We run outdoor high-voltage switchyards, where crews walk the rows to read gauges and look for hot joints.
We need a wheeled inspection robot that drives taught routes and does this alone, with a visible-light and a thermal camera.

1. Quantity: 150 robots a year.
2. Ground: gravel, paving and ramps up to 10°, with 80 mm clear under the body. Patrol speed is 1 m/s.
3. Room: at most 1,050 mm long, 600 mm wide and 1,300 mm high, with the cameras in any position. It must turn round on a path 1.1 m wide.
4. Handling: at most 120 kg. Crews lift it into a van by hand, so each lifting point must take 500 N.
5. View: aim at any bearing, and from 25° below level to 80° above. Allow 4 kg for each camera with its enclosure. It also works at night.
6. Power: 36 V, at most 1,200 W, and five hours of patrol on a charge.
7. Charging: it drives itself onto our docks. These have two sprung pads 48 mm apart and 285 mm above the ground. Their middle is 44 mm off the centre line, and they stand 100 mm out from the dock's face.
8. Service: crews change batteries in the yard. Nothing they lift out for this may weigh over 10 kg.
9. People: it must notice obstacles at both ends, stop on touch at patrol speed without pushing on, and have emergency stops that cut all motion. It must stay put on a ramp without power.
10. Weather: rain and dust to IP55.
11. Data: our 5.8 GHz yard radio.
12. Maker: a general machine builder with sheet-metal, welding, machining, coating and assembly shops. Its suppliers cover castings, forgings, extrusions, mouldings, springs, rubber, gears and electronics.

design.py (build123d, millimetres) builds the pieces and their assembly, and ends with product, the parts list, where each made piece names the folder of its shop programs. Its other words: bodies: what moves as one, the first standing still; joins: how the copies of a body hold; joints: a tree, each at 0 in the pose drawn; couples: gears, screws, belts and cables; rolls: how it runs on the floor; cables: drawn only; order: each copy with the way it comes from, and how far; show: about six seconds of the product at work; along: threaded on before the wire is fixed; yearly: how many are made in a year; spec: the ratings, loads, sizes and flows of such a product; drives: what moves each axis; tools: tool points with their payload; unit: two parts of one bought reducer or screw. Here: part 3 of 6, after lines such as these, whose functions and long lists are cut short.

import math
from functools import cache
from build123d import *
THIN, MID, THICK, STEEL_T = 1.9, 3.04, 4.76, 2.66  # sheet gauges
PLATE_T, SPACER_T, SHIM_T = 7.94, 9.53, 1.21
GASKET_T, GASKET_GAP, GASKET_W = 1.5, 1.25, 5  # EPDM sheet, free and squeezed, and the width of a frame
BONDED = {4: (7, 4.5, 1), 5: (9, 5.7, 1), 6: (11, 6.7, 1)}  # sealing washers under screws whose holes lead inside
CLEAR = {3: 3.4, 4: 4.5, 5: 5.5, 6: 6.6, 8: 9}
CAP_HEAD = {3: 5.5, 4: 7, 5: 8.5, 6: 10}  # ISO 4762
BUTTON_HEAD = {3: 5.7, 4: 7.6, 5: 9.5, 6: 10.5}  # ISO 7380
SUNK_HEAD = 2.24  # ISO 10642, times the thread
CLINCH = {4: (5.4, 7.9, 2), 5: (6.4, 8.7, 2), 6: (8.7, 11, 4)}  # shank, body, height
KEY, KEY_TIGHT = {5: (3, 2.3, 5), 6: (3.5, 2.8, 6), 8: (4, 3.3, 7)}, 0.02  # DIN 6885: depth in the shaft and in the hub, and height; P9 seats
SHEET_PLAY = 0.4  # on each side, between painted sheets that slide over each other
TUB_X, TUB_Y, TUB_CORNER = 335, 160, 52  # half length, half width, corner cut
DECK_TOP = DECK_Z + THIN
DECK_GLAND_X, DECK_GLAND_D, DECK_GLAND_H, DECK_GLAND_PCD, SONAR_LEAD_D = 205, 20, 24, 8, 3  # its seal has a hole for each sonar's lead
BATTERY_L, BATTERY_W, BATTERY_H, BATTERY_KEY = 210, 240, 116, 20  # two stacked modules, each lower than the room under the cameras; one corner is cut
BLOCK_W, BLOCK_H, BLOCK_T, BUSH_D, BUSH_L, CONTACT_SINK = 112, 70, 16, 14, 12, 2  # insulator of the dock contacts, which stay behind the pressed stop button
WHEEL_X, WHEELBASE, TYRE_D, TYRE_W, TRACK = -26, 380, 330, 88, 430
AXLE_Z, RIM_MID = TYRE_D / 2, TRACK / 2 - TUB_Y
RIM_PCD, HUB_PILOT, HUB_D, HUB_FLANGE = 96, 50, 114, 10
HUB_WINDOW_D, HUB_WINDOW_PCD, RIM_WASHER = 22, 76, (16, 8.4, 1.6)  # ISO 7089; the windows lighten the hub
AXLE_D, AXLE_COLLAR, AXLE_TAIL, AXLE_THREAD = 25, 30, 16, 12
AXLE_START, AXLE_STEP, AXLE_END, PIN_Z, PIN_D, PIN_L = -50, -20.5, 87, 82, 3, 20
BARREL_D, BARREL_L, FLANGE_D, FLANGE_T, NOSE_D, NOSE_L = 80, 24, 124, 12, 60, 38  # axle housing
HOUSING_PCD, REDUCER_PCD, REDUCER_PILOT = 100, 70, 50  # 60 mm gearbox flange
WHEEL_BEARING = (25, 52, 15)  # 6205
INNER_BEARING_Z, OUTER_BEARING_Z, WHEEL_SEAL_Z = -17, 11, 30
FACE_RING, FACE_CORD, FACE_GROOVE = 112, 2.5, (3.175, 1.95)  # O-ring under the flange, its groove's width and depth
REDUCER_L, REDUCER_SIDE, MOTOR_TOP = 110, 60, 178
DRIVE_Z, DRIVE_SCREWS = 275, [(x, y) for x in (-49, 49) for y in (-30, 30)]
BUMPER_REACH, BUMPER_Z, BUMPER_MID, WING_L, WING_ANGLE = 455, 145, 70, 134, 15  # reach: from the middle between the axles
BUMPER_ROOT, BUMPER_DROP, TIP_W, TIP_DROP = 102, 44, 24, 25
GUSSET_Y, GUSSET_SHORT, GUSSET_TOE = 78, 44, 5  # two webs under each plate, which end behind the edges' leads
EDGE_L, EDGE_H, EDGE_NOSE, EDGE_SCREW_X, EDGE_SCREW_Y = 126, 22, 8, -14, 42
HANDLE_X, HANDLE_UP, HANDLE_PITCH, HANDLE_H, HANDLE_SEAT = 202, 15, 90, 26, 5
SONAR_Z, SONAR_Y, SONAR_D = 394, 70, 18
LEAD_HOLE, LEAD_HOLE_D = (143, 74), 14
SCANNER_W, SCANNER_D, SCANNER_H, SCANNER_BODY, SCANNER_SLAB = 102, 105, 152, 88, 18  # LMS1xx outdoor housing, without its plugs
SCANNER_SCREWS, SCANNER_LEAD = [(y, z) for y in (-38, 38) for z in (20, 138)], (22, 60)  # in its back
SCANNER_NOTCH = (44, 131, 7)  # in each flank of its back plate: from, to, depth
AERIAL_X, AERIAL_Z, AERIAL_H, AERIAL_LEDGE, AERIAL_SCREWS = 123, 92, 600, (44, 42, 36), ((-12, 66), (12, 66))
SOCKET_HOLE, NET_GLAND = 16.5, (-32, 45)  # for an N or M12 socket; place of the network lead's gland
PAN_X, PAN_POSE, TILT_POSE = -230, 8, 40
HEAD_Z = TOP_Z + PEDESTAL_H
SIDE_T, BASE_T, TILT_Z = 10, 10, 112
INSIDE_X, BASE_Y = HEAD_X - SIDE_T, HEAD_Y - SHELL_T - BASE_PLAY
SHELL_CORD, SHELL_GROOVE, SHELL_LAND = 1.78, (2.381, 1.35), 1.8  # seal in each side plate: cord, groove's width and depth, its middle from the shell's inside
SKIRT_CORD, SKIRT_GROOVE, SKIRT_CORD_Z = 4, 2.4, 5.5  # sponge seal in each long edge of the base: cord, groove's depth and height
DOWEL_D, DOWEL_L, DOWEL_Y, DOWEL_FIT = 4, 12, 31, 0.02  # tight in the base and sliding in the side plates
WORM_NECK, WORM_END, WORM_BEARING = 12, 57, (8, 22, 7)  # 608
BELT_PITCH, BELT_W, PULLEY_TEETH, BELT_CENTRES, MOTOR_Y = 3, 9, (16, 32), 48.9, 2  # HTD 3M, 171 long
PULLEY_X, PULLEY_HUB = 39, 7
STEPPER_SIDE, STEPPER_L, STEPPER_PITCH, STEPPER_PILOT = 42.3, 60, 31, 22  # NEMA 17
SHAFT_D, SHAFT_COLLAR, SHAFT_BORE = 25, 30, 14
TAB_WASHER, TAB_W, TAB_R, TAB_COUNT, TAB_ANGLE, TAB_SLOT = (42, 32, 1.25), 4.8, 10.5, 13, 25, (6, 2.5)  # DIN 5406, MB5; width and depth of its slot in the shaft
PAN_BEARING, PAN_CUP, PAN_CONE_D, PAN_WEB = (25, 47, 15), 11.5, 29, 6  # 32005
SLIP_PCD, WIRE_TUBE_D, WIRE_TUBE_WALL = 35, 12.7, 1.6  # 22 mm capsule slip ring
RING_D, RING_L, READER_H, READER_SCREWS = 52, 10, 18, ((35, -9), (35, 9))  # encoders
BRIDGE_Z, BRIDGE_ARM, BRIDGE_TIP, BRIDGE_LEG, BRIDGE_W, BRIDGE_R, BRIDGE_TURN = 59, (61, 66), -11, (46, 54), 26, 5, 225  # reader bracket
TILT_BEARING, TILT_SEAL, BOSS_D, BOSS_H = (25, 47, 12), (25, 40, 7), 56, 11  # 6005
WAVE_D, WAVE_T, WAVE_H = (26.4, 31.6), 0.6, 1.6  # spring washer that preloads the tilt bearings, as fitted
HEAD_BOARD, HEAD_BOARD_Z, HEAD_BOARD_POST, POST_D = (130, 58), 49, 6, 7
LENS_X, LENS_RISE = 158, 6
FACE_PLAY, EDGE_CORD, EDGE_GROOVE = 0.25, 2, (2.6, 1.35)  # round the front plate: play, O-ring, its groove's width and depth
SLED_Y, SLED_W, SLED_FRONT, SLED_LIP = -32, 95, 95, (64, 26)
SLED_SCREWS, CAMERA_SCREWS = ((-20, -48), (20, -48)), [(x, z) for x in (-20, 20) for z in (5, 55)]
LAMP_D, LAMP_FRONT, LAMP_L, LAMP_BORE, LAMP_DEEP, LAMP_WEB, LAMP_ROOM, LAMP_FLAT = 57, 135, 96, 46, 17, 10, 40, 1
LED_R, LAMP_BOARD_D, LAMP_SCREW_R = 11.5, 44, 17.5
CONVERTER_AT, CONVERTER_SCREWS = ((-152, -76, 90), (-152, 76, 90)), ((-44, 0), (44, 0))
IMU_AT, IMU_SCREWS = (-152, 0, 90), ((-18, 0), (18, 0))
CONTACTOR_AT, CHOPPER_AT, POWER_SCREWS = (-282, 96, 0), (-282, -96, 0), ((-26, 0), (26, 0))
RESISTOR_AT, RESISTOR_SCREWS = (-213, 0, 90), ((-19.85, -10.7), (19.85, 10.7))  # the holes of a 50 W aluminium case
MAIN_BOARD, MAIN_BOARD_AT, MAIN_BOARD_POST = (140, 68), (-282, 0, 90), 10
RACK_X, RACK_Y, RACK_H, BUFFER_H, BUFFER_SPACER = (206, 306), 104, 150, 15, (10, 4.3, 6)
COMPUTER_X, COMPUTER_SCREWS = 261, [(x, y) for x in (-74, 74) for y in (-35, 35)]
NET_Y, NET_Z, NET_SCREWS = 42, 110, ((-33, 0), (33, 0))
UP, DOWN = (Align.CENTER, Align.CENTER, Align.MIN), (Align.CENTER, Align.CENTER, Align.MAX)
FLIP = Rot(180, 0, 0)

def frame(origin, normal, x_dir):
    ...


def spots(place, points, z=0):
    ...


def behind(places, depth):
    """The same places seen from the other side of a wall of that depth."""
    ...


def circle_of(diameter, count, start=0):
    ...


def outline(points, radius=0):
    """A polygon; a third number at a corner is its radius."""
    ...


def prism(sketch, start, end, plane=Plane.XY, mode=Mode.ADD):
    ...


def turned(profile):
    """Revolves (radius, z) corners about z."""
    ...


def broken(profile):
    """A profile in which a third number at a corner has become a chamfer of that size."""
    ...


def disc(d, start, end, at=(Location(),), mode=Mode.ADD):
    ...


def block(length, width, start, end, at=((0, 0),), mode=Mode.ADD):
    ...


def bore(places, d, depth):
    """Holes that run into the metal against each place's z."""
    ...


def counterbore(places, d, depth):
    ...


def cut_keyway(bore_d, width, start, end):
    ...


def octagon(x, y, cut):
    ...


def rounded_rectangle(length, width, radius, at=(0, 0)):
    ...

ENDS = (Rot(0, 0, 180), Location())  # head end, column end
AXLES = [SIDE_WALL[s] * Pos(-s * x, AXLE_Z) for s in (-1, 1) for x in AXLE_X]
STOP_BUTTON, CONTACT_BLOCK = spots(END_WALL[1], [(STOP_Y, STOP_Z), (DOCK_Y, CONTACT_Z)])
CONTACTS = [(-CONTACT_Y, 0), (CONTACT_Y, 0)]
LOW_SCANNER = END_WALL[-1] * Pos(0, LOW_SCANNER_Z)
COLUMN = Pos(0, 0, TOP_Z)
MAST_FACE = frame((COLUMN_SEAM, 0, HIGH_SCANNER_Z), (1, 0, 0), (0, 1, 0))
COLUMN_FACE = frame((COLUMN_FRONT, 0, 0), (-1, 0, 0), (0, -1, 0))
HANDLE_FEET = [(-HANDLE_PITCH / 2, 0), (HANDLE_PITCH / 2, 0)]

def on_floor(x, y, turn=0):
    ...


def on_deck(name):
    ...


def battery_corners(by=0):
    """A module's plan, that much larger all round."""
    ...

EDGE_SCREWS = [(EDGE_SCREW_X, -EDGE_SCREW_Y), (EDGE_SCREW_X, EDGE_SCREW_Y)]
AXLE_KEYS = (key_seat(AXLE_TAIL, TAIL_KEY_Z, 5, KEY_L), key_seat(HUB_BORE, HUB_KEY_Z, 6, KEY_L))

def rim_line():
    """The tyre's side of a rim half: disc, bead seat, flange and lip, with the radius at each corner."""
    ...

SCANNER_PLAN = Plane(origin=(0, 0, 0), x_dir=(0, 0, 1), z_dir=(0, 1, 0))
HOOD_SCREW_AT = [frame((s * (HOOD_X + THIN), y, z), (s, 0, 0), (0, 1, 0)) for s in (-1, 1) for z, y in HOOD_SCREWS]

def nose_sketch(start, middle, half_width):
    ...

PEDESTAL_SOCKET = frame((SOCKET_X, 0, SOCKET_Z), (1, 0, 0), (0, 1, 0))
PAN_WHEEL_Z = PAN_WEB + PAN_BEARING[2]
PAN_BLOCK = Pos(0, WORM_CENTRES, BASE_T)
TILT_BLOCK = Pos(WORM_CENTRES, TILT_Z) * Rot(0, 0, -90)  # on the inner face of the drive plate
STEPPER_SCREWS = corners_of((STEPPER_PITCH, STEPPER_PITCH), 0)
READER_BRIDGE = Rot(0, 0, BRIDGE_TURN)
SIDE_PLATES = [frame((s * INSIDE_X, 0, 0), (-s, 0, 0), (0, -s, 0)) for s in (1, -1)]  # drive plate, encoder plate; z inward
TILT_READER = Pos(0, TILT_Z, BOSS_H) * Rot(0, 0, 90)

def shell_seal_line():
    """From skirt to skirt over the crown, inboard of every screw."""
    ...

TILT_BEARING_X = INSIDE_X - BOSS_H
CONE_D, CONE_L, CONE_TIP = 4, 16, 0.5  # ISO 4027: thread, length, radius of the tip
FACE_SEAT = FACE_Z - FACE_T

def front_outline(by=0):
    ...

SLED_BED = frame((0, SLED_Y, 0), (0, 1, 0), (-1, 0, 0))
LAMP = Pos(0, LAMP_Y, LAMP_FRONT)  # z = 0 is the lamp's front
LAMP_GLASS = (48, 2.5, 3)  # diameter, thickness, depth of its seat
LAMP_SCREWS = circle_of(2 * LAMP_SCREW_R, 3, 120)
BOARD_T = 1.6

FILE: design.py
@cache
def make_lamp_board():
    with BuildPart() as board:
        disc(LAMP_BOARD_D, 0, BOARD_T)
        bore(spots(Location(), LAMP_SCREWS, BOARD_T), 3.2, BOARD_T)
        bore([Pos(0, 0, BOARD_T)], 4.3, BOARD_T)
    return board.part


# ---------------------------------------------------------------- Standard parts

HEX_KEY = {"ISO4762": {3: 2.5, 4: 3, 5: 4, 6: 5}, "ISO7380": {3: 2, 4: 2.5, 5: 3}, "ISO10642": {4: 2.5, 5: 3}, "ISO4026": {3: 1.5}, "ISO4027": {4: 2}}
HEX_HEAD, NUT_M6, WASHER_M6 = {8: (13, 5.3)}, (6, 10, 5.2), (12, 6.4, 1.6)  # ISO 4017, ISO 4032, ISO 7089


def hexagon(flats, start, end, mode=Mode.ADD):
    with BuildSketch(mode=Mode.PRIVATE) as shape:
        RegularPolygon(flats / 2, 6, major_radius=False)
    prism(shape.sketch, start, end, mode=mode)


def sleeve(outer_d, inner_d, start, end):
    turned([(inner_d / 2, start), (outer_d / 2, start), (outer_d / 2, end), (inner_d / 2, end)])


@cache
def make_screw(standard, d, length):
    shank = [(0, -length), (d / 2, -length, d / 2 - CONE_TIP if standard == "ISO4027" else 0.12 * d)]
    with BuildPart() as screw:
        if standard == "ISO4762":
            top = d
            turned(broken(shank + [(d / 2, 0), (CAP_HEAD[d] / 2, 0), (CAP_HEAD[d] / 2, top, 0.1 * d), (0, top)]))
        elif standard == "ISO7380":
            top = 0.55 * d
            turned(broken(shank + [(d / 2, 0), (BUTTON_HEAD[d] / 2, 0), (BUTTON_HEAD[d] / 2, 0.2 * top), (0.75 * d, 0.7 * top), (0.45 * d, top), (0, top)]))
        elif standard == "ISO10642":
            top = 0
            turned(broken(shank + [(d / 2, (1 - SUNK_HEAD) * d / 2), (SUNK_HEAD * d / 2, 0), (0, 0)]))
        else:
            top = 0
            turned(broken(shank + [(d / 2, 0), (0, 0)]))
        if standard == "ISO4017":
            hexagon(HEX_HEAD[d][0], 0, HEX_HEAD[d][1])
        else:
            hexagon(HEX_KEY[standard][d], top - 0.42 * d, top, Mode.SUBTRACT)
    return screw.part


@cache
def make_nut(d, flats, height):
    with BuildPart() as nut:
        hexagon(flats, 0, height)
        bore([Pos(0, 0, height)], d, height)
    return nut.part


@cache
def make_ring(outer_d, inner_d, height):
    with BuildPart() as ring:
        sleeve(outer_d, inner_d, 0, height)
    return ring.part


@cache
def make_clinch_nut(d):
    shank, body, height = CLINCH[d]
    with BuildPart() as nut:
        turned([(d / 2, -0.9), (shank / 2, -0.9), (shank / 2, 0), (body / 2, 0), (body / 2, height), (d / 2, height)])
    return nut.part


BLIND_NUT = (9.6, 12, 9)  # closed self-clinching nut M6: barrel, height, depth of its thread


@cache
def make_blind_nut():
    (shank, body, _), (barrel, height, deep) = CLINCH[6], BLIND_NUT
    with BuildPart() as nut:
        turned([(3, -0.9), (shank / 2, -0.9), (shank / 2, 0), (body / 2, 0), (body / 2, 3), (barrel / 2, 3), (barrel / 2, height, 1), (0, height), (0, deep), (3, deep)])
    return nut.part


@cache
def make_dowel():
    with BuildPart() as dowel:
        turned(broken([(0, 0), (DOWEL_D / 2, 0, 0.4), (DOWEL_D / 2, DOWEL_L, 0.4), (0, DOWEL_L)]))
    return dowel.part


@cache
def make_wave_washer():
    wave, turns = (WAVE_H - WAVE_T) / 2, [math.radians(a) for a in range(0, 360, 10)]
    rims = [Edge.make_spline([(d / 2 * math.cos(a), d / 2 * math.sin(a), wave + wave * math.cos(3 * a)) for a in turns], periodic=True) for d in WAVE_D]
    with BuildPart() as washer:
        extrude(Face.make_surface_from_curves(*rims), amount=WAVE_T, dir=(0, 0, 1))
    return washer.part


LUG_T, LUG_BARREL, LUG_L = 1, 5.6, (12, 18)  # M6 ring terminal for 4 to 6 mm2


@cache
def make_ring_terminal():
    barrel = [frame((0, 0, LUG_BARREL / 2), (1, 0, 0), (0, 1, 0))]
    with BuildPart() as lug:
        disc(WASHER_M6[0], 0, LUG_T)
        block(LUG_L[0] + 1, LUG_BARREL - 1, 0, LUG_T, [((LUG_L[0] + 1) / 2, 0)])
        disc(LUG_BARREL, *LUG_L, barrel)
        disc(LUG_BARREL - 2 * LUG_T, LUG_L[0] + 2, LUG_L[1], barrel, Mode.SUBTRACT)
        bore([Pos(0, 0, LUG_T)], WASHER_M6[1], LUG_T)
    return lug.part


@cache
def make_standoff(d, flats, height, stud):
    with BuildPart() as post:
        hexagon(flats, 0, height)
        disc(d, -stud, 0)
        bore([Pos(0, 0, height)], d, 2 * d + 1)
    return post.part


CASTLE = (19, 10, 17, 15)  # DIN 935, M12: flats, hexagon's height, crown, height

@cache
def make_castle_nut():
    flats, low, crown, height = CASTLE
    with BuildPart() as nut:
        hexagon(flats, 0, low)
        disc(crown, low, height)
        bore([Pos(0, 0, height)], AXLE_THREAD, height)
        with Locations(*[Pos(0, 0, low) * Rot(0, 0, a) for a in (0, 60, 120)]):
            Box(3.5, flats, height, align=UP, mode=Mode.SUBTRACT)
    return nut.part


@cache
def make_spring_pin():
    with BuildPart() as pin:
        sleeve(PIN_D, PIN_D - 1.2, -PIN_L / 2, PIN_L / 2)
        block(PIN_D, 0.4, -PIN_L / 2, PIN_L / 2, [(PIN_D / 2, 0)], Mode.SUBTRACT)
    return pin.part


@cache
def make_lock_nut():
    """DIN 981, KM5."""
    with BuildPart() as nut:
        turned([(SHAFT_D / 2, 0), (16, 0), (19, 1.7), (19, 7), (SHAFT_D / 2, 7)])
        with PolarLocations(19, 4):
            Box(4, 5, 7, align=UP, mode=Mode.SUBTRACT)
    return nut.part


@cache
def make_tab_washer():
    """Its tongue lies in the shaft's slot, and one tab is bent up into a slot of the nut."""
    tip, root, t = TAB_WASHER[0] / 2, TAB_WASHER[1] / 2, TAB_WASHER[2]
    rise, slot = (tip - root) * math.tan(math.radians(TAB_ANGLE)), root + 1.1
    splayed = [(root - 1, 0), (root, 0), (tip, rise), (tip, rise + t), (root, t), (root - 1, t)]
    bent_up = [(root - 1, 0), (slot + t, 0, t), (slot + t, tip - root), (slot, tip - root), (slot, t), (root - 1, t)]
    with BuildPart() as washer:
        sleeve(2 * root, SHAFT_D + 0.1, 0, t)
        block(root - 1 - TAB_R, TAB_W, 0, t, [((root - 1 + TAB_R) / 2, 0)])
        for k in range(TAB_COUNT):
            prism(outline(splayed if k else bent_up), -TAB_W / 2, TAB_W / 2, Plane.XZ.rotated((0, 0, 360 * k / TAB_COUNT)))
    return washer.part


@cache
def make_key(width, length):
    with BuildPart() as key:
        with BuildSketch():
            SlotOverall(length, width)
        extrude(amount=KEY[width][2])
    return key.part


@cache
def make_shaft_circlip():
    """DIN 471, 25 x 1.2."""
    with BuildPart() as clip:
        with BuildSketch():
            with Locations((0, 0.6)):
                Circle(14.35)
            with Locations((0, -13.3)):
                RectangleRounded(12.2, 5, 1)
            Circle(11.95, mode=Mode.SUBTRACT)
            Rectangle(4.2, 20, align=(Align.CENTER, Align.MAX), mode=Mode.SUBTRACT)
            with Locations((-4.1, -13.6), (4.1, -13.6)):
                Circle(1, mode=Mode.SUBTRACT)
        extrude(amount=1.2)
    return clip.part


@cache
def make_bore_circlip():
    """DIN 472, 52 x 2."""
    with BuildPart() as clip:
        with BuildSketch():
            Circle(27.5)
            with Locations((0, -0.9)):
                Circle(23.7, mode=Mode.SUBTRACT)
            with Locations((0, -22.7)):
                RectangleRounded(18, 5.4, 1)
            Rectangle(7.6, 30, align=(Align.CENTER, Align.MAX), mode=Mode.SUBTRACT)
            with Locations((-6.3, -22.5), (6.3, -22.5)):
                Circle(1.25, mode=Mode.SUBTRACT)
        extrude(amount=2)
    return clip.part


RACE_D = {WHEEL_BEARING: 33.6, TILT_BEARING: 32, WORM_BEARING: 12.5}  # over the inner ring
RING_EDGE, RACE_PLAY = 0.4, 0.03


def ball_row(bearing, play=0, mode=Mode.ADD):
    bore_d, outer_d, width = bearing
    with Locations((0, 0, width / 2)):
        Torus((bore_d + outer_d) / 4, (outer_d - bore_d) / 7 + play, mode=mode)


@cache
def make_inner_ring(bearing):
    with BuildPart() as ring:
        turned(broken([(bearing[0] / 2, 0, RING_EDGE), (RACE_D[bearing] / 2, 0), (RACE_D[bearing] / 2, bearing[2]), (bearing[0] / 2, bearing[2], RING_EDGE)]))
        ball_row(bearing, RACE_PLAY, Mode.SUBTRACT)
    return ring.part


@cache
def make_outer_ring(bearing):
    outer, width, shield = bearing[1] / 2, bearing[2], RACE_D[bearing] / 2 + 0.3
    land = outer - (RACE_D[bearing] - bearing[0]) / 2.5
    with BuildPart() as ring:
        turned(broken([(shield, 0.3), (land, 0.3), (land, 0), (outer, 0, RING_EDGE), (outer, width, RING_EDGE), (land, width), (land, width - 0.3), (shield, width - 0.3)]))
        ball_row(bearing)
    return ring.part


CUP_R = (18.7, 22)  # raceway of the 32005 at the cup's back and mouth


@cache
def make_taper_cup():
    with BuildPart() as cup:
        turned(broken([(CUP_R[0], 0), (PAN_BEARING[1] / 2, 0, 0.6), (PAN_BEARING[1] / 2, PAN_CUP), (CUP_R[1], PAN_CUP)]))
    return cup.part


@cache
def make_taper_cone():
    hole, width = PAN_BEARING[0] / 2, PAN_BEARING[2]
    rollers = [(CUP_R[0] + (CUP_R[1] - CUP_R[0]) * z / PAN_CUP - 0.04, z) for z in (1.5, 11.3)]
    with BuildPart() as cone:
        turned(broken([(hole, 0), (14.5, 0), (14.5, 1.5), *rollers, (21, 13.5), (17.5, 13.5), (17.5, width), (hole, width, 0.6)]))
    return cone.part


WHEEL_SEAL, PAN_SEAL = (AXLE_COLLAR, WHEEL_BEARING[1], 7), (SHAFT_COLLAR, PAN_BEARING[1], 7)


@cache
def make_shaft_seal(size):
    """The air side lies on z = 0; lip and jacket are drawn free, a little into shaft and bore."""
    lip, outer, width = size[0] / 2 - 0.15, size[1] / 2 + 0.075, size[2]
    with BuildPart() as seal:
        turned(broken([(lip + 1.5, 0), (outer, 0, 0.5), (outer, width, 0.5), (outer - 2, width), (outer - 2, 2), (lip + 2.5, 2), (lip + 2.5, width - 0.4), (lip + 1.6, width - 0.4), (lip, width - 2), (lip + 1.4, 2)]))
    return seal.part


@cache
def make_o_ring(hole, cord):
    with BuildPart() as ring:
        Torus((hole + cord) / 2, cord / 2)
    return ring.part


@cache
def make_plate_ring():
    """An O-ring as it lies in the groove of a front plate."""
    path = front_outline(EDGE_GROOVE[1] - (EDGE_GROOVE[1] + FACE_PLAY) / 2).wire()
    with BuildPart() as ring:
        with BuildSketch(Plane(path @ 0, z_dir=path % 0)):
            Circle(EDGE_CORD / 2)
        sweep(path=path)
    return ring.part


@cache
def make_shell_seal():
    """A length of cord as it lies in the groove of a side plate."""
    path = shell_seal_line()
    with BuildPart() as cord:
        with BuildSketch(Plane(path @ 0, z_dir=path % 0)):
            Circle(SHELL_CORD / 2)
        sweep(path=path)
    return cord.part


@cache
def make_skirt_seal():
    with BuildPart() as cord:
        disc(SKIRT_CORD, -INSIDE_X, INSIDE_X)
    return cord.part


GLAND_H, DECK_GLAND_HOLES = 22, circle_of(DECK_GLAND_PCD, 5, -144)


@cache
def make_gland():
    with BuildPart() as gland:
        turned([(0, -8), (6, -8), (6, 5.5), (8.35, 5.5), (8.35, 16), (6, GLAND_H), (0, GLAND_H)])
        hexagon(15, 0, 3.5)
        bore([Pos(0, 0, GLAND_H)], 6.5, GLAND_H + 8)
    return gland.part


@cache
def make_vent():
    with BuildPart() as vent:
        turned([(0, -8), (6, -8), (6, 0), (7.5, 0), (7.5, 7, 2), (0, 7)])
        hexagon(17, 0, 3)
    return vent.part


@cache
def make_drain_plug():
    """Its thread is slotted down to the floor's face; the valve inside is left out"""
    with BuildPart() as plug:
        add(make_vent())
        block(12, 2, -8, -THICK + 0.5, mode=Mode.SUBTRACT)
    return plug.part


@cache
def make_deck_gland():
    neck = DECK_GLAND_D / 2
    with BuildPart() as gland:
        turned([(0, -6), (neck, -6), (neck, 7), (neck + 1.5, 7), (neck + 1.5, DECK_GLAND_H, 4), (0, DECK_GLAND_H)])
        hexagon(24, 0, 4)
        hexagon(24, 8, 16)
        bore(spots(Location(), DECK_GLAND_HOLES, DECK_GLAND_H), SONAR_LEAD_D + 0.1, DECK_GLAND_H)
        bore([FLIP * Pos(0, 0, 6)], 14, 18)
    return gland.part


BUSH_FLANGE = 1.5


@cache
def make_lead_bush():
    hole, room = LEAD_HOLE_D / 2, 5.7
    with BuildPart() as bush:
        turned([(room, BUSH_FLANGE, 0.5), (hole + 2, BUSH_FLANGE, 0.8), (hole + 2, 0), (hole + 0.1, 0), (hole + 0.1, -11, 0.5), (room, -11)])
    return bush.part


@cache
def make_hole_plug(hole):
    r = hole / 2
    with BuildPart() as plug:
        turned([(0, 1.8), (r + 2.3, 1.8, 1.2), (r + 2.3, 0), (r - 0.05, 0), (r - 0.05, -THIN), (r + 0.35, -THIN - 0.4), (r - 0.5, -8), (r - 1.2, -8), (r - 1.2, 0), (0, 0)])
        with PolarLocations(r, 6):
            with Locations((0, 0, -0.6)):
                Box(4, 2, 8, align=DOWN, mode=Mode.SUBTRACT)
    return plug.part


@cache
def make_star_knob():
    with BuildPart() as knob:
        with BuildSketch(Plane.XY.offset(8)) as star:
            Circle(17)
            with PolarLocations(19.5, 6):
                Circle(5.2, mode=Mode.SUBTRACT)
            fillet(star.vertices(), 2)
        extrude(amount=11)
        fillet(knob.faces().sort_by(Axis.Z)[-1].edges(), 1.5)
        disc(14, 0, 8)
        bore([Pos(0, 0, 19)], 8, 19)
    return knob.part


@cache
def make_knob_stud():
    with BuildPart() as stud:
        turned(broken([(0, -16), (3, -16, 0.6), (3, 0), (4, 0), (4, 19.3, 0.5), (0, 19.3)]))
    return stud.part


@cache
def make_bow_handle():
    half, foot, width = HANDLE_PITCH / 2, 9, 16
    back = [(half + foot, 0), (half + foot, HANDLE_SEAT + 3, 6), (half - foot, HANDLE_H, 30)]
    grip = [(half - foot, 0), (half - foot - 3, HANDLE_H - 8, 14)]
    arch = back + [(-x, *rest) for x, *rest in back[::-1] + grip] + grip[::-1]
    with BuildPart() as handle:
        prism(outline(arch), -width / 2, width / 2, Plane.XZ)
        fillet([e for e in handle.edges() if abs(e.center().Y) > 1 and e.center().Z > 1], 2.5)
        prism(rounded_rectangle(2 * (half + foot) - 1, width + 1, width / 2), 0, HANDLE_H, mode=Mode.INTERSECT)  # round feet
        bore(spots(Location(), HANDLE_FEET, HANDLE_H), CLEAR[5], HANDLE_H)
        bore(spots(Location(), HANDLE_FEET, HANDLE_H), CAP_HEAD[5] + 1, HANDLE_H - HANDLE_SEAT)
    return handle.part


@cache
def make_buffer_plate(stud):
    """Lower plate with its stud, or upper plate with its tapped bush."""
    with BuildPart() as plate:
        if stud:
            turned([(0, -stud), (2, -stud), (2, 0), (7.2, 0), (7.2, 1.5), (0, 1.5)])
        else:
            turned([(0, BUFFER_H - 5), (3, BUFFER_H - 5), (3, BUFFER_H - 1.5), (7.2, BUFFER_H - 1.5), (7.2, BUFFER_H), (2, BUFFER_H), (2, BUFFER_H - 4), (0, BUFFER_H - 4)])
    return plate.part


@cache
def make_buffer_rubber():
    with BuildPart() as rubber:
        turned([(0, 1.5), (7.5, 1.5), (7.5, BUFFER_H - 1.5), (3, BUFFER_H - 1.5), (3, BUFFER_H - 5), (0, BUFFER_H - 5)])
    return rubber.part


# ---------------------------------------------------------------- Bought units of the drives

TREAD_GROOVES, TREAD_R, GROOVE = (-40, -24, -8, 8, 24, 40), 50, (2.4, 3)  # angles on the crown, its radius; width and depth
BEAD_GRIP = 0.4  # the bolted rim halves squeeze the beads, which carries the torque


@cache
def make_tyre():
    crown, side, (bead, flange, lip) = TYRE_D / 2, TYRE_W / 2, [p[:2] for p in rim_line()[2:]]
    bead, flange = [(r - BEAD_GRIP, z + BEAD_GRIP) for r, z in (bead, flange)]
    shoulder = (crown - TREAD_R * (1 - math.cos(math.radians(50))), TREAD_R * math.sin(math.radians(50)))
    with BuildPart() as tyre:
        with BuildSketch(Plane.XZ):
            with BuildLine():
                FilletPolyline((bead[0], 0), bead, (flange[0] - 2, flange[1]), radius=4.5)
                Polyline((flange[0] - 2, flange[1]), flange, lip)
                ThreePointArc(lip, (121, side), shoulder)
                RadiusArc(shoulder, (crown, 0), TREAD_R)
                mirror(about=Plane.XZ)
            make_face()
            with Locations(*[Pos(crown - TREAD_R, 0) * Rot(0, 0, a) * Pos(TREAD_R, 0) for a in TREAD_GROOVES]):
                Rectangle(2 * GROOVE[1], GROOVE[0], mode=Mode.SUBTRACT)
            with Locations(*[(r, s * z) for r, z in ((99, 37.9), (139, 40.7)) for s in (-1, 1)]):
                Circle(1.3)  # rings on the sidewalls
        revolve(axis=Axis.Z)
    return tyre.part


REDUCER_Z = (-BARREL_L - REDUCER_L, -BARREL_L)
MOTOR_SEAT = frame((0, 62, REDUCER_Z[0] + REDUCER_SIDE / 2), (0, -1, 0), (1, 0, 0))
MOTOR_SCREWS = circle_of(REDUCER_PCD, 4, 45)
MOTOR_L, MOTOR_FLANGE, MOTOR_SHAFT, BRAKE_Z, ENCODER_Z = MOTOR_TOP - MOTOR_SEAT.position.Y, 8, 14, -72, -98
MOTOR_SOCKETS = [(REDUCER_SIDE / 2 + 8, 0, z) for z in (BRAKE_Z - 11, ENCODER_Z - 9)]  # power and brake, encoder


@cache
def make_gearbox_case():
    (back, front), square = REDUCER_Z, outline(octagon(REDUCER_SIDE / 2, REDUCER_SIDE / 2, 2))
    with BuildPart() as case:
        prism(square, front - 14, front)
        disc(REDUCER_PILOT, front, front + 3)
        disc(REDUCER_SIDE - 1, back + REDUCER_SIDE, front - 14)
        prism(square, 0, MOTOR_SEAT.position.Y + REDUCER_SIDE / 2, Plane(MOTOR_SEAT))
        bore([Pos(0, 0, front + 3)], 30.2, 34.05)
        disc(38, front - 12.05, front - 3.95, mode=Mode.SUBTRACT)
        bore([Pos(0, 0, front)], 20.2, REDUCER_L - 20)
        bore(behind([MOTOR_SEAT], 0), REDUCER_PILOT, 3.5)
        bore(behind([MOTOR_SEAT], 0), 24.2, MOTOR_SEAT.position.Y - 5)
        disc(32, 19.95, 28.05, [MOTOR_SEAT], Mode.SUBTRACT)
        bore(spots(Location(), MOTOR_SCREWS, front) + behind(spots(MOTOR_SEAT, MOTOR_SCREWS), 0), 5, 11)
    return case.part


@cache
def make_gearbox_output():
    mouth = REDUCER_Z[1] + 2
    with BuildPart() as output:
        turned([(0, REDUCER_Z[0] + 21), (10, REDUCER_Z[0] + 21), (10, mouth - 33), (15, mouth - 33), (15, mouth), (AXLE_TAIL / 2, mouth), (AXLE_TAIL / 2, AXLE_START - 2), (0, AXLE_START - 2)])
        sleeve(37.8, 29, mouth - 14, mouth - 6)  # its bearing
        cut_keyway(AXLE_TAIL, 5, AXLE_START, mouth)
    return output.part


@cache
def make_gearbox_input():
    with BuildPart() as pinion:
        turned([(MOTOR_SHAFT / 2, 6), (12, 6), (12, MOTOR_SEAT.position.Y - 10.5), (0, MOTOR_SEAT.position.Y - 10.5), (0, 32), (MOTOR_SHAFT / 2, 32)])
        sleeve(31.8, 23, 20, 28)  # its bearing
        cut_keyway(MOTOR_SHAFT, 5, 6, 32)
    return pinion.part


def motor_section(start, end):
    prism(outline(octagon(REDUCER_SIDE / 2, REDUCER_SIDE / 2, 18), 2), start, end)


@cache
def make_servo_stator():
    with BuildPart() as stator:
        prism(outline(octagon(REDUCER_SIDE / 2, REDUCER_SIDE / 2, 2)), -MOTOR_FLANGE, 0)
        disc(REDUCER_PILOT, 0, 3)
        motor_section(BRAKE_Z, -MOTOR_FLANGE)
        bore([Pos(0, 0, 3)], MOTOR_SHAFT + 0.2, MOTOR_L)
        disc(29, BRAKE_Z + 6, -14, mode=Mode.SUBTRACT)
        bore(spots(Location(), MOTOR_SCREWS), CLEAR[5], MOTOR_FLANGE)
    return stator.part


@cache
def make_servo_brake():
    with BuildPart() as brake:
        motor_section(ENCODER_Z, BRAKE_Z)
        disc(14, -9, 0, [frame(MOTOR_SOCKETS[0], (1, 0, 0), (0, 1, 0))])
        bore([Pos(0, 0, BRAKE_Z)], MOTOR_SHAFT + 0.2, MOTOR_L)
    return brake.part


@cache
def make_servo_encoder():
    with BuildPart() as encoder:
        motor_section(-MOTOR_L, ENCODER_Z)
        chamfer(encoder.edges().group_by(Axis.Z)[0], 1.5)
        disc(11, -9, 0, [frame(MOTOR_SOCKETS[1], (1, 0, 0), (0, 1, 0))])
        bore([Pos(0, 0, ENCODER_Z)], MOTOR_SHAFT + 0.2, 10)
    return encoder.part


@cache
def make_servo_rotor():
    with BuildPart() as rotor:
        disc(MOTOR_SHAFT, ENCODER_Z - 9, 30)
        disc(28, BRAKE_Z + 6.2, -14.2)
        block(6, 5, 9, 28, [(MOTOR_SHAFT / 2 - 1, 0)])  # its key
    return rotor.part


EAR_T, TAPPED_EAR = 3.5, 6


def flanged_box(size, screws, margin=6, fins=0, ear_t=EAR_T):
    """A unit's case on a mounting plate, with fins along it; a thick plate is tapped."""
    length, width, height = size
    with BuildPart() as case:
        prism(rounded_rectangle(2 * (max(x for x, _ in screws) + margin), width, 3), 0, ear_t)
        prism(rounded_rectangle(length, width, 2), 0, height)
        if fins:
            block(length, width / (2 * fins + 1), height - 4, height, [(0, (2 * k + 1 - fins) * width / (2 * fins + 1)) for k in range(fins)], Mode.SUBTRACT)
        bore(spots(Location(), screws, ear_t), 4 if ear_t == TAPPED_EAR else CLEAR[4], ear_t)
    return case.part


DRIVE_BOX, CONVERTER_BOX, IMU_BOX, FUSE_BOX = (86, 76, 26), (76, 52, 28), (26, 30, 18), (42, 30, 21)
COMPUTER_BOX, NET_BOX, CONTACTOR_SIZE = (136, 84, 58), (56, 56, 24), (40, 52)
CHOPPER_BOX, STANDBY_BOX, HEAD_SWITCH_BOX = (42, 40, 40), (76, 60, 28), (40, 34, 14)


@cache
def make_servo_drive():
    with BuildPart() as drive:
        add(flanged_box(DRIVE_BOX, DRIVE_SCREWS, fins=7, ear_t=TAPPED_EAR))
        block(DRIVE_BOX[0] + 10, 44, 8, 20)  # its plugs
    return drive.part


@cache
def make_brake_chopper():
    return flanged_box(CHOPPER_BOX, POWER_SCREWS, fins=4)


@cache
def make_standby_battery():
    return flanged_box(STANDBY_BOX, CONVERTER_SCREWS)


@cache
def make_head_switch():
    return flanged_box(HEAD_SWITCH_BOX, POWER_SCREWS, 5, ear_t=3)


@cache
def make_converter():
    return flanged_box(CONVERTER_BOX, CONVERTER_SCREWS, fins=5)


@cache
def make_inertial_unit():
    return flanged_box(IMU_BOX, IMU_SCREWS, 5)


@cache
def make_fuse_holder():
    return flanged_box(FUSE_BOX, POWER_SCREWS, ear_t=TAPPED_EAR)


@cache
def make_charge_diodes():
    return flanged_box(FUSE_BOX, POWER_SCREWS, fins=3, ear_t=TAPPED_EAR)


RESISTOR_BOX, RESISTOR_EAR, RESISTOR_TAG = (50, 14, 15), 2, 35  # case, thickness of its ears, reach of its tags


@cache
def make_precharge_resistor():
    with BuildPart() as resistor:
        block(*RESISTOR_BOX[:2], 0, RESISTOR_BOX[2])
        chamfer(resistor.edges().filter_by(Axis.X).group_by(Axis.Z)[-1], 3)
        block(10, 8, 0, RESISTOR_EAR, RESISTOR_SCREWS)
        disc(3, -RESISTOR_TAG, RESISTOR_TAG, [frame((0, 0, RESISTOR_BOX[2] / 2), (1, 0, 0), (0, 1, 0))])
        bore(spots(Location(), RESISTOR_SCREWS, RESISTOR_EAR), 3.2, RESISTOR_EAR)
    return resistor.part


@cache
def make_computer():
    return flanged_box(COMPUTER_BOX, COMPUTER_SCREWS, fins=9, ear_t=3)


@cache
def make_network_unit():
    return flanged_box(NET_BOX, NET_SCREWS, 5, ear_t=3)


@cache
def make_contactor():
    d, height = CONTACTOR_SIZE
    with BuildPart() as contactor:
        prism(rounded_rectangle(2 * POWER_SCREWS[1][0] + 12, 16, 5), 0, EAR_T)
        disc(d, 0, height)
        disc(9, height, height + 8, spots(Location(), [(0, -10), (0, 10)]))
        bore(spots(Location(), POWER_SCREWS, EAR_T), CLEAR[4], EAR_T)
    return contactor.part


WELL_L, WELL_W, WELL_H, WELL_BOSS = 70, 100, 44, 12  # open to the top and to the head end, with room for a hand round the plugs
OUTLET, DATA_PORT, INLET = [frame((WELL_L - WELL_BOSS - BATTERY_L / 2, y, BATTERY_H - WELL_H / 2), (-1, 0, 0), (0, 1, 0)) for y in (-26, 4, 30)]


@cache
def make_battery():
    with BuildPart() as battery:
        prism(outline(battery_corners(), 8), 0, BATTERY_H)
        chamfer(battery.edges().group_by(Axis.Z)[0], 4)
        for y in (-85, 85):  # grips
            block(100, 44, BATTERY_H - 28, BATTERY_H, [(0, y)], Mode.SUBTRACT)
            block(100, 12, BATTERY_H - 8, BATTERY_H, [(0, y)])
        block(WELL_L, WELL_W, BATTERY_H - WELL_H, BATTERY_H, [((WELL_L - BATTERY_L) / 2, 0)], Mode.SUBTRACT)
        prism(rounded_rectangle(30, 16, 2), -WELL_BOSS, 0, Plane(OUTLET))  # the outlet is flat and the charge input round
        disc(20, -WELL_BOSS, 0, [INLET])
        disc(8, -WELL_BOSS, 0, [DATA_PORT])  # M8 socket of its gauge
    return battery.part


@cache
def make_stepper_case():
    half = STEPPER_SIDE / 2
    with BuildPart() as case:
        prism(outline(octagon(half, half, 4.5)), -STEPPER_L, 0)
        disc(STEPPER_PILOT, 0, 2)
        block(6, 16, 2 - STEPPER_L, 10 - STEPPER_L, [(-half, 0)])  # its socket
        bore([Pos(0, 0, 2)], 5.2, STEPPER_L - 2)
        bore(spots(Location(), STEPPER_SCREWS), 3, 4.5)
    return case.part


@cache
def make_stepper_shaft():
    with BuildPart() as shaft:
        disc(5, 4.2 - STEPPER_L, 24)
        block(1, 5, 9, 24, [(2.5, 0)], Mode.SUBTRACT)
    return shaft.part


PULLEY_R = [teeth * BELT_PITCH / (2 * math.pi) for teeth in PULLEY_TEETH]
PULLEY_BORE, PULLEY_HUB_D, PULLEY_FACE, PULLEY_FLANGE, PITCH_LINE = (5, 8), (12, 20), 10.3, 1.2, 0.38
BELT_LEAN = math.asin((PULLEY_R[0] - PULLEY_R[1]) / BELT_CENTRES)
BELT_RUN = BELT_CENTRES * math.cos(BELT_LEAN)
BELT_TEETH = round((2 * BELT_RUN + PULLEY_R[0] * (math.pi + 2 * BELT_LEAN) + PULLEY_R[1] * (math.pi - 2 * BELT_LEAN)) / BELT_PITCH)
SET_SCREW_AT = [Rot(0, 0, turn) * frame((0, 0, PULLEY_HUB / 2), (1, 0, 0), (0, 0, 1)) for turn in (0, 90)]


@cache
def make_pulley(which):
    tip, start = PULLEY_R[which] - PITCH_LINE, PULLEY_HUB + PULLEY_FLANGE
    with BuildSketch() as teeth:
        Circle(tip)
        with PolarLocations(tip, PULLEY_TEETH[which]):
            SlotOverall(2.6, 2, mode=Mode.SUBTRACT)
    with BuildPart() as pulley:
        disc(PULLEY_HUB_D[which], 0, PULLEY_HUB)
        prism(teeth.sketch, start, start + PULLEY_FACE)
        disc(2 * tip + 3.5, PULLEY_HUB, start, [Location(), Pos(0, 0, PULLEY_FLANGE + PULLEY_FACE)])
        disc(PULLEY_BORE[which], 0, 2 * start + PULLEY_FACE, mode=Mode.SUBTRACT)
        disc(3, 0, PULLEY_HUB_D[which], SET_SCREW_AT, Mode.SUBTRACT)
    return pulley.part


def along_belt(s, out):
    """The point that lies s along the belt from the top of the small pulley, and that far outside its pitch line."""
    (small, large), lean, wrap = PULLEY_R, BELT_LEAN, PULLEY_R[1] * (math.pi - 2 * BELT_LEAN)
    if s < BELT_RUN:
        return (small + out) * math.sin(lean) + s * math.cos(lean), (small + out) * math.cos(lean) - s * math.sin(lean)
    if s < BELT_RUN + wrap:
        angle = math.pi / 2 - lean - (s - BELT_RUN) / large
        return BELT_CENTRES + (large + out) * math.cos(angle), (large + out) * math.sin(angle)
    if s < 2 * BELT_RUN + wrap:
        x, y = along_belt(2 * BELT_RUN + wrap - s - 1e-9, out)
        return x, -y
    angle = lean - math.pi / 2 - (s - 2 * BELT_RUN - wrap) / small
    return (small + out) * math.cos(angle), (small + out) * math.sin(angle)


@cache
def make_belt():
    tooth = [(-1.1, 0), (-0.65, 0.9), (0, 1.15), (0.65, 0.9), (1.1, 0)]
    inside = [along_belt((k + 0.5) * BELT_PITCH + u, -PITCH_LINE - depth) for k in range(BELT_TEETH) for u, depth in tooth]
    with BuildPart() as belt:
        with BuildSketch():
            (x0, y0), (x1, y1) = along_belt(0, 0.8), along_belt(BELT_RUN, 0.8)
            with BuildLine():
                Line((x0, y0), (x1, y1))
                ThreePointArc((x1, y1), (BELT_CENTRES + PULLEY_R[1] + 0.8, 0), (x1, -y1))
                Line((x1, -y1), (x0, -y0))
                ThreePointArc((x0, -y0), (-PULLEY_R[0] - 0.8, 0), (x0, y0))
            make_face()
            Polygon(*inside[::-1], align=None, mode=Mode.SUBTRACT)
        extrude(amount=BELT_W / 2, both=True)
    return belt.part


@cache
def make_encoder_ring():
    with BuildPart() as ring:
        turned(broken([(SHAFT_D / 2, 0, RING_EDGE), (15.5, 0), (15.5, 1), (RING_D / 2, 1), (RING_D / 2, RING_L - 1), (15.5, RING_L - 1), (15.5, RING_L), (SHAFT_D / 2, RING_L, RING_EDGE)]))
    return ring.part


READER_BACK = 41


@cache
def make_encoder_reader():
    with BuildPart() as reader:
        prism(rounded_rectangle(READER_BACK - RING_D / 2 - 0.5, 28, 2, ((READER_BACK + RING_D / 2 + 0.5) / 2, 0)), 0, READER_H)
        counterbore(spots(Location(), READER_SCREWS, READER_H), 3, READER_H)
    return reader.part


SLIP_FLANGE, SLIP_L, SLIP_STUB = 2.5, 20, 12


@cache
def make_slip_ring_stator():
    with BuildPart() as stator:
        turned([(0, -SLIP_L), (11, -SLIP_L, 1), (11, -SLIP_FLANGE), (22, -SLIP_FLANGE), (22, 0), (4.8, 0), (4.8, 3 - SLIP_L), (0, 3 - SLIP_L)])
        bore(spots(Location(), circle_of(SLIP_PCD, 3)), CLEAR[4], SLIP_FLANGE)
    return stator.part


@cache
def make_slip_ring_rotor():
    with BuildPart() as rotor:
        disc(WIRE_TUBE_D - 2 * WIRE_TUBE_WALL - 0.1, 3.2 - SLIP_L, SLIP_STUB)
    return rotor.part


# ---------------------------------------------------------------- Bought sensors and fittings

SCANNER_AXIS = SCANNER_D - SCANNER_W / 2
SCANNER_SIDES = [p * Pos(0, 0, -THIN - SHEET_PLAY) for p in HOOD_SCREW_AT]


@cache
def make_scanner_body():
    with BuildPart() as body:
        prism(nose_sketch(SCANNER_SLAB, SCANNER_AXIS, SCANNER_W / 2), 0, SCANNER_BODY - 8, SCANNER_PLAN)
        bore(SCANNER_SIDES, 4, 6)
    return body.part


@cache
def make_scanner_optics():
    """Back plate, optics hood and cap."""
    neck, brim, eaves = SCANNER_BODY + 4, SCANNER_W / 2 - 2, SCANNER_H - 15
    hood = [(0, SCANNER_BODY - 8), (brim, SCANNER_BODY - 8), (brim, SCANNER_BODY, 3), (34, neck), (42, eaves), (brim, eaves), (brim, SCANNER_H - 2, 4), (32, SCANNER_H - 2), (30, SCANNER_H), (0, SCANNER_H)]
    low, high, deep = SCANNER_NOTCH
    notch = [(0, low), (0, high), (deep, high - deep), (deep, low + deep)]
    with BuildPart() as optics:
        prism(rounded_rectangle(SCANNER_W, SCANNER_H, 3, (0, SCANNER_H / 2)), 0, SCANNER_SLAB)
        for s in (-1, 1):
            prism(outline([(s * (SCANNER_W / 2 - x), y) for x, y in notch][::s]), 0, SCANNER_SLAB - 3, mode=Mode.SUBTRACT)
        revolve(Plane.XY.offset(SCANNER_AXIS) * outline(hood), axis=Axis((0, 0, SCANNER_AXIS), (0, 1, 0)))
        block(64, 12, 0, SCANNER_AXIS, [(0, eaves + 6)])
        bore(behind(spots(Location(), SCANNER_SCREWS), 0), 5, 9)
        bore(SCANNER_SIDES, 4, 6)
    return optics.part


SONAR_TAIL = 22


@cache
def make_sonar():
    with BuildPart() as sonar:
        turned(broken([(0, -SONAR_TAIL), (SONAR_D / 2, -SONAR_TAIL, 1), (SONAR_D / 2, 12, 0.5), (SONAR_D / 2 - 1.5, 12), (SONAR_D / 2 - 1.5, 11), (0, 11)]))
        hexagon(24, 0, 4)
    return sonar.part


EDGE_RAIL = -4
EDGE_ENDS = [frame((EDGE_SCREW_X, s * EDGE_L / 2, EDGE_H / 2 + 1), (0, s, 0), (1, 0, 0)) for s in (-1, 1)]


@cache
def make_edge_rail():
    with BuildPart() as rail:
        prism(outline(broken([(-EDGE_L / 2, 0, 3), (EDGE_L / 2, 0, 3), (EDGE_L / 2, EDGE_H), (-EDGE_L / 2, EDGE_H)])), -TIP_W, EDGE_RAIL, Plane.YZ)
        bore(spots(FLIP, EDGE_SCREWS) + EDGE_ENDS, 4, 7)
    return rail.part


@cache
def make_edge_rubber():
    with BuildPart() as rubber:
        prism(outline([(EDGE_RAIL, 0.5), (EDGE_NOSE, 0.5, 8), (EDGE_NOSE, EDGE_H, 8), (EDGE_RAIL, EDGE_H)]), 3 - EDGE_L / 2, EDGE_L / 2 - 3, Plane.XZ)
    return rubber.part


AERIAL_FOOT, AERIAL_STUD = 62, 18


@cache
def make_aerial_foot():
    with BuildPart() as foot:
        turned([(0, -AERIAL_STUD), (8, -AERIAL_STUD), (8, 0), (13, 0), (13, 34, 8), (10.5, 42), (10, AERIAL_FOOT), (8.55, AERIAL_FOOT), (8.55, AERIAL_FOOT - 18), (0, AERIAL_FOOT - 18)])
    return foot.part


@cache
def make_aerial_rod():
    with BuildPart() as rod:
        turned([(0, AERIAL_FOOT - 18), (8.5, AERIAL_FOOT - 18), (8.5, AERIAL_H, 5), (0, AERIAL_H)])
    return rod.part


SWITCH_DEEP = 36


@cache
def make_switch_body():
    """A 22 mm panel switch with its contact block."""
    with BuildPart() as body:
        turned([(0, -SWITCH_DEEP), (10, -SWITCH_DEEP), (10, -14), (11, -14), (11, 0), (14.75, 0), (14.75, 9, 2), (7, 9), (7, 0), (0, 0)])
    return body.part


@cache
def make_stop_mushroom():
    with BuildPart() as head:
        turned([(0, 0), (7, 0), (7, 14), (20, 16), (20, 26, 5), (0, 28)])
    return head.part


@cache
def make_key_barrel():
    with BuildPart() as barrel:
        disc(14, 0, 10)
        block(1.6, 8, 2, 10, mode=Mode.SUBTRACT)
    return barrel.part


PORT_DEEP = 18


@cache
def make_charge_socket():
    with BuildPart() as socket:
        turned([(0, -PORT_DEEP), (18, -PORT_DEEP), (18, 0), (23, 0), (23, 4, 1), (20.5, 4), (20.5, 1), (0, 1)])
        prism(rounded_rectangle(7, 12, 2, (0, -27)), 0, 3)
    return socket.part


@cache
def make_charge_flap():
    with BuildPart() as flap:
        turned([(0, 1), (20.5, 1), (20.5, 3.5, 1), (0, 3.5)])
    return flap.part


SOCKET_DEEP = 15


@cache
def make_panel_socket():
    """M12, front mount."""
    with BuildPart() as socket:
        disc(16, -SOCKET_DEEP, 0)
        hexagon(19, 0, 4)
        bore([Pos(0, 0, 4)], 12, 9)
    return socket.part


PLUG_BEND, PLUG_ARM = 22, 29


@cache
def make_angled_plug():
    with BuildPart() as plug:
        turned([(0, -4.5), (6, -4.5), (6, 4), (10, 4), (10, 12), (8, 12), (8, PLUG_BEND + 8, 5), (0, PLUG_BEND + 8)])
        disc(13, 0, PLUG_ARM, [frame((0, 0, PLUG_BEND), (1, 0, 0), (0, 1, 0))])
    return plug.part


N_D, N_NOSE = 16, 14


@cache
def make_aerial_socket():
    with BuildPart() as socket:
        disc(N_D, -AERIAL_STUD, N_NOSE)
        hexagon(19, 0, 4)
    return socket.part


@cache
def make_aerial_plug():
    with BuildPart() as plug:
        turned([(N_D / 2, 6), (10, 6), (10, N_NOSE + 2), (7, N_NOSE + 2), (7, PLUG_BEND + 7, 2), (0, PLUG_BEND + 7), (0, N_NOSE), (N_D / 2, N_NOSE)])
        disc(9, 0, PLUG_ARM, [frame((0, 0, PLUG_BEND), (1, 0, 0), (0, 1, 0))])
    return plug.part


CAMERA_Z, CAMERA_SOCKET = (-20, 80), (16, 10, 6)


def camera_block(width, top):
    prism(rounded_rectangle(width, top - SLED_Y, 3, (0, (top + SLED_Y) / 2)), *CAMERA_Z)
    block(*CAMERA_SOCKET[:2], CAMERA_Z[0] - CAMERA_SOCKET[2], CAMERA_Z[0], [(0, -LENS_RISE)])
    bore(behind(spots(SLED_BED, CAMERA_SCREWS), 0), 4, 8)


@cache
def make_zoom_camera():
    with BuildPart() as camera:
        camera_block(56, 30)
        turned([(0, CAMERA_Z[1]), (26, CAMERA_Z[1]), (26, FACE_SEAT - 4), (22, FACE_SEAT - 4), (18, FACE_SEAT - 10), (0, FACE_SEAT - 7)])
    return camera.part


@cache
def make_thermal_core():
    with BuildPart() as core:
        camera_block(52, 26)
        turned([(0, CAMERA_Z[1]), (20.5, CAMERA_Z[1]), (20.5, FACE_SEAT - 3), (17, FACE_SEAT - 3), (15, FACE_SEAT - 7), (0, FACE_SEAT - 5)])
    return core.part


@cache
def make_window(d, thickness):
    with BuildPart() as window:
        disc(d, 0, thickness)
    return window.part


@cache
def make_reflector():
    height = LAMP_DEEP - BOARD_T - LAMP_GLASS[2] - 0.5
    with BuildPart() as cup:
        turned([(3.2, 0), (5, 0), (5, 2), (9.7, height), (9, height)])
    return cup.part


# ---------------------------------------------------------------- Where each copy sits, and the order of assembly

# Service: hatch, sills and lid open the battery bay; each module is unplugged in its well and lifted out, and the upper one bares the fuses.
# Head and column come off on their plates, as far as the loops of their leads, and are unplugged at the deck through the tower's window;
# their plugs go with them.
# Four screws under its skirt then lift a tower, and the deck below opens that end of the tub. A camera slides half out on its sled (the
# lamp, unscrewed, goes with its cap) and is unplugged at its back. The head is wired and its meshes are set before its shell is lowered on;
# the encoder plate meanwhile stands back on its dowels (in service, with the zoom housing off), and the screws then close both cord seals.
# Every screw goes in with a thread-locking sealant, and the ends of the head's base, the pan sleeve, the hubs and the dock contacts are bedded
# in flange sealant; neither film is drawn or listed as a join
PLACES, BODIES, JOINS, ORDER = {}, {"chassis": []}, [], []
SCREW_NAMES = {"ISO4762": "Cap screw", "ISO7380": "Button screw", "ISO10642": "Countersunk screw", "ISO4017": "Hexagon bolt", "ISO4026": "Set screw", "ISO4027": "Cone screw"}
ABOVE, BELOW, HERE = (0, 0, 1), (0, 0, -1), Location()


def numbers(vector):
    return [round(v, 4) + 0 for v in vector]


def point(place, at=(0, 0, 0)):
    return numbers((place * Pos(*at)).position)


def heading(place, way=ABOVE):
    return numbers((place * Pos(*way)).position - place.position)

def join(how, first, *others):
    JOINS.extend([first, other, how] for other in others)


class Bench:
    """A group that is put together aside: its steps, and the body that carries it."""

    def __init__(self, name, body="chassis"):
        self.name, self.body, self.steps = name, body, []

    def copy(self, piece, place, body):
        PLACES.setdefault(piece, []).append(place)
        name = f"{piece}-{len(PLACES[piece])}"
        BODIES.setdefault(body or self.body, []).append(name)
        return name

    def step(self, names, place, travel, way):
        if isinstance(way, list):
            self.steps.append({"put": names, "path": [heading(place, move) for move in way]})
        else:
            self.steps.append({"put": names, "from": heading(place, way), "travel": travel} if travel else {"put": names})

    def put(self, piece, place=HERE, travel=0, way=ABOVE, on=None, **joins):
        """One copy, which comes that far along a way (or a list of moves) of its own frame."""
        name = self.copy(piece, place, on)
        self.step([name], place, travel, way)
        for how, others in joins.items():
            join(how, name, *([others] if isinstance(others, str) else others))
        return name

    def unit(self, pieces, place, travel=0, way=ABOVE):
        """The parts of one bought unit, each with its body if that isn't the bench's."""
        bodies = pieces if isinstance(pieces, dict) else dict.fromkeys(pieces)
        names = [self.copy(piece, place, body) for piece, body in bodies.items()]
        self.step(names, place, travel, way)
        return names

    def several(self, piece, places, travel, on=None, press=None, then=()):
        """Copies that don't touch each other, each along its own z, and then along further moves."""
        ways = {}
        for place in places:
            ways.setdefault(tuple(heading(place)), []).append(self.copy(piece, place, on))
        for way, names in ways.items():
            self.steps.append({"put": names, "path": [numbers(Vector(way) * travel), *then]} if then else {"put": names, "from": list(way), "travel": travel})
        if press:
            join("press", press, *sum(ways.values(), []))
        return sum(ways.values(), [])

    def screws(self, standard, d, length, places, on=None, then=()):
        return self.several(f"{SCREW_NAMES[standard]} M{d}x{length}", places, length + 2, on, then=then)

    def clinch(self, d, places, sheet):
        # the sheet flows into the groove of a self-clinching nut
        return self.several(f"Clinch nut M{d}", places, 5, press=sheet)

    def sealed(self, standard, d, length, places):
        """Screws, each on a bonded seal."""
        self.several(f"Bonded seal M{d}", places, 5)
        return self.screws(standard, d, length, [place * Pos(0, 0, BONDED[d][2]) for place in places])

    def hold_aside(self, group, move):
        """The group stands that far off its place while the last copy goes in."""
        self.steps[-1]["aside"] = {name: move for step in group.steps for name in step["put"]}

    def take(self, group, place=HERE, travel=0, way=ABOVE):
        ORDER.append({"group": group.name, "steps": group.steps})
        self.step([f"@{group.name}"], place, travel, way)


CAP, BUTTON, SUNK, BOLT, GRUB, CONE = SCREW_NAMES
CORNERS = ("near head", "near column", "far head", "far column")
WHEEL_TURNS = (15, 80, 15, 80)
MOTORS = [axle * MOTOR_SEAT * Rot(0, 0, 180 * (heading(axle, (1, 0, 0))[0] * axle.position.X < 0)) for axle in AXLES]  # sockets toward the tub's end
BATTERIES = [on_floor(0, 0) * Pos(0, 0, k * BATTERY_H) for k in (0, 1)]
CHASSIS_BOARD = on_floor(*MAIN_BOARD_AT) * Pos(0, 0, MAIN_BOARD_POST)
BUMPERS = [end * Pos(TUB_X, 0, BUMPER_Z) * FLIP for end in ENDS]
DOCK, OBSTACLE_EYE = [wall * Pos(0, 0, GASKET_GAP) for wall in (CONTACT_BLOCK, LOW_SCANNER)]
LUGS = [place * Rot(0, 0, -90) for place in behind(spots(DOCK, CONTACTS), BUSH_L)]
DECK_GLAND = Pos(DECK_GLAND_X, 0, DECK_TOP)
HIGH_SCANNER = COLUMN * MAST_FACE * Pos(0, 0, SPACER_T)
AERIAL = COLUMN * Pos(AERIAL_X, 0, AERIAL_Z)
COLUMN_GLAND = COLUMN * COLUMN_FACE * Pos(-NET_GLAND[0], NET_GLAND[1])
FOOT = Pos(PAN_X, 0, HEAD_Z)
HEAD = FOOT * Rot(0, 0, PAN_POSE)
TILT = HEAD * Pos(0, 0, TILT_Z) * Rot(-TILT_POSE, 0, 0)
TILT_SHAFT = TILT * frame((0, 0, 0), (1, 0, 0), (0, 0, 1))
CAMERAS = {side: TILT * Pos(side * LENS_X, 0, LENS_RISE) * Rot(90, 0, 0) for side in (-1, 1)}
DRIVE_PLATE, ENCODER_PLATE = [HEAD * plate for plate in SIDE_PLATES]
WORM_BLOCKS = {"pan": HEAD * PAN_BLOCK, "tilt": DRIVE_PLATE * TILT_BLOCK}
WORM_WHEELS = {"pan": FOOT * Pos(0, 0, PAN_WHEEL_Z), "tilt": TILT_SHAFT * Pos(0, 0, TILT_BEARING_X) * FLIP}
READERS = {"pan": HEAD * READER_BRIDGE * Pos(0, 0, BRIDGE_Z) * FLIP, "tilt": ENCODER_PLATE * TILT_READER}
CONTROL_BOARD = ENCODER_PLATE * Pos(0, HEAD_BOARD_Z, HEAD_BOARD_POST)
PLUG, HEAD_DECK_PLUG = FOOT * PEDESTAL_SOCKET, ENDS[0] * on_deck("supply")
CONNECTORS = {"supply": ("Panel socket", "Socket nut", "Angled plug"), "network": ("Network socket", "Socket nut", "Network plug"), "aerial": ("Aerial socket", "Aerial nut", "Aerial plug")}
LAMP_AT = CAMERAS[-1] * LAMP


def out_of_tub(place):
    """From a wall to the middle of the nearest end bay, and up."""
    x, y, _ = place.position
    return [numbers((math.copysign(225, x) - x, -0.3 * y, 0)), [0, 0, 300]]


def axle_unit(corner, seat, turn):
    wheel, shaft = f"{corner} wheel", seat * Rot(0, 0, turn)
    bench, spindle = Bench(f"{corner} axle"), Bench(f"{corner} spindle", wheel)
    rings = {"Wheel bearing outer ring": "chassis", "Wheel bearing inner ring": None}
    axle = spindle.put("Axle", shaft)  # both bearings are pressed on by their inner rings, and then slide into the housing
    _, outboard = spindle.unit(rings, seat * Pos(0, 0, OUTER_BEARING_Z), 80, BELOW)
    spindle.put("Bearing spacer", seat * Pos(0, 0, INNER_BEARING_Z + WHEEL_BEARING[2]), 65, BELOW)
    _, inboard = spindle.unit(rings, seat * Pos(0, 0, INNER_BEARING_Z), 50, BELOW)
    join("press", axle, outboard, inboard)
    spindle.put("Shaft circlip", shaft * Pos(0, 0, INNER_BEARING_Z - 1.2), 35, BELOW, snap=axle)
    housing = bench.put("Axle housing", seat)
    bench.take(spindle, seat, 95)
    bench.put("Bore circlip", seat * Pos(0, 0, OUTER_BEARING_Z + WHEEL_BEARING[2]), 65, snap=housing)
    bench.put("Wheel seal", seat * Pos(0, 0, WHEEL_SEAL_Z + WHEEL_SEAL[2]) * FLIP, 60, BELOW, press=housing)
    for name, (place, _, _) in zip(("Key 5x20", "Key 6x20"), AXLE_KEYS):
        bench.put(name, shaft * place, 10, on=wheel, press=axle)
    bench.put("Flange O-ring", seat * Pos(0, 0, FACE_GROOVE[1] / 2), 60, BELOW)
    return bench


def gearmotor(corner, seat, motor, turn):
    bench, rotor = Bench(f"{corner} gearmotor"), f"{corner} rotor"
    parts = (("Gearbox case", seat, None), ("Gearbox output", seat * Rot(0, 0, turn), f"{corner} wheel"), ("Gearbox input", motor, rotor))
    bench.step([bench.copy(*part) for part in parts], seat, 0, ABOVE)
    bench.unit({"Servo stator": None, "Servo brake": None, "Servo encoder": None, "Servo rotor": rotor}, motor, 35, BELOW)
    bench.screws(CAP, 5, 16, behind(spots(motor, MOTOR_SCREWS), MOTOR_FLANGE))
    return bench


def wheel(corner, shaft):
    bench, middle = Bench(f"{corner} wheel set", f"{corner} wheel"), shaft * Pos(0, 0, RIM_MID)
    bench.put("Wheel hub", shaft)
    bench.put("Rim half", middle * FLIP, 50, BELOW)
    bench.put("Tyre", middle, 90)
    bench.put("Rim half", middle, 50)
    bench.several("Rim washer", spots(middle, circle_of(RIM_PCD, 6), THIN), 40)
    bolts = spots(middle, circle_of(RIM_PCD, 6), THIN + RIM_WASHER[2])
    bench.several("Yellow rim bolt", bolts[::2], 40)
    bench.several("Rim bolt", bolts[1::2], 40)
    return bench


def bumper_set(name, place):
    bench = Bench(f"{name.lower()} bumper")
    plate = bench.put(f"{name} bumper", place)
    for s in (-1, 1):
        bench.put(f"{name} gusset", place * Pos(0, s * GUSSET_Y) * Rot(90, 0, 0), 50, (0, 1, 0), weld=plate)
    return bench
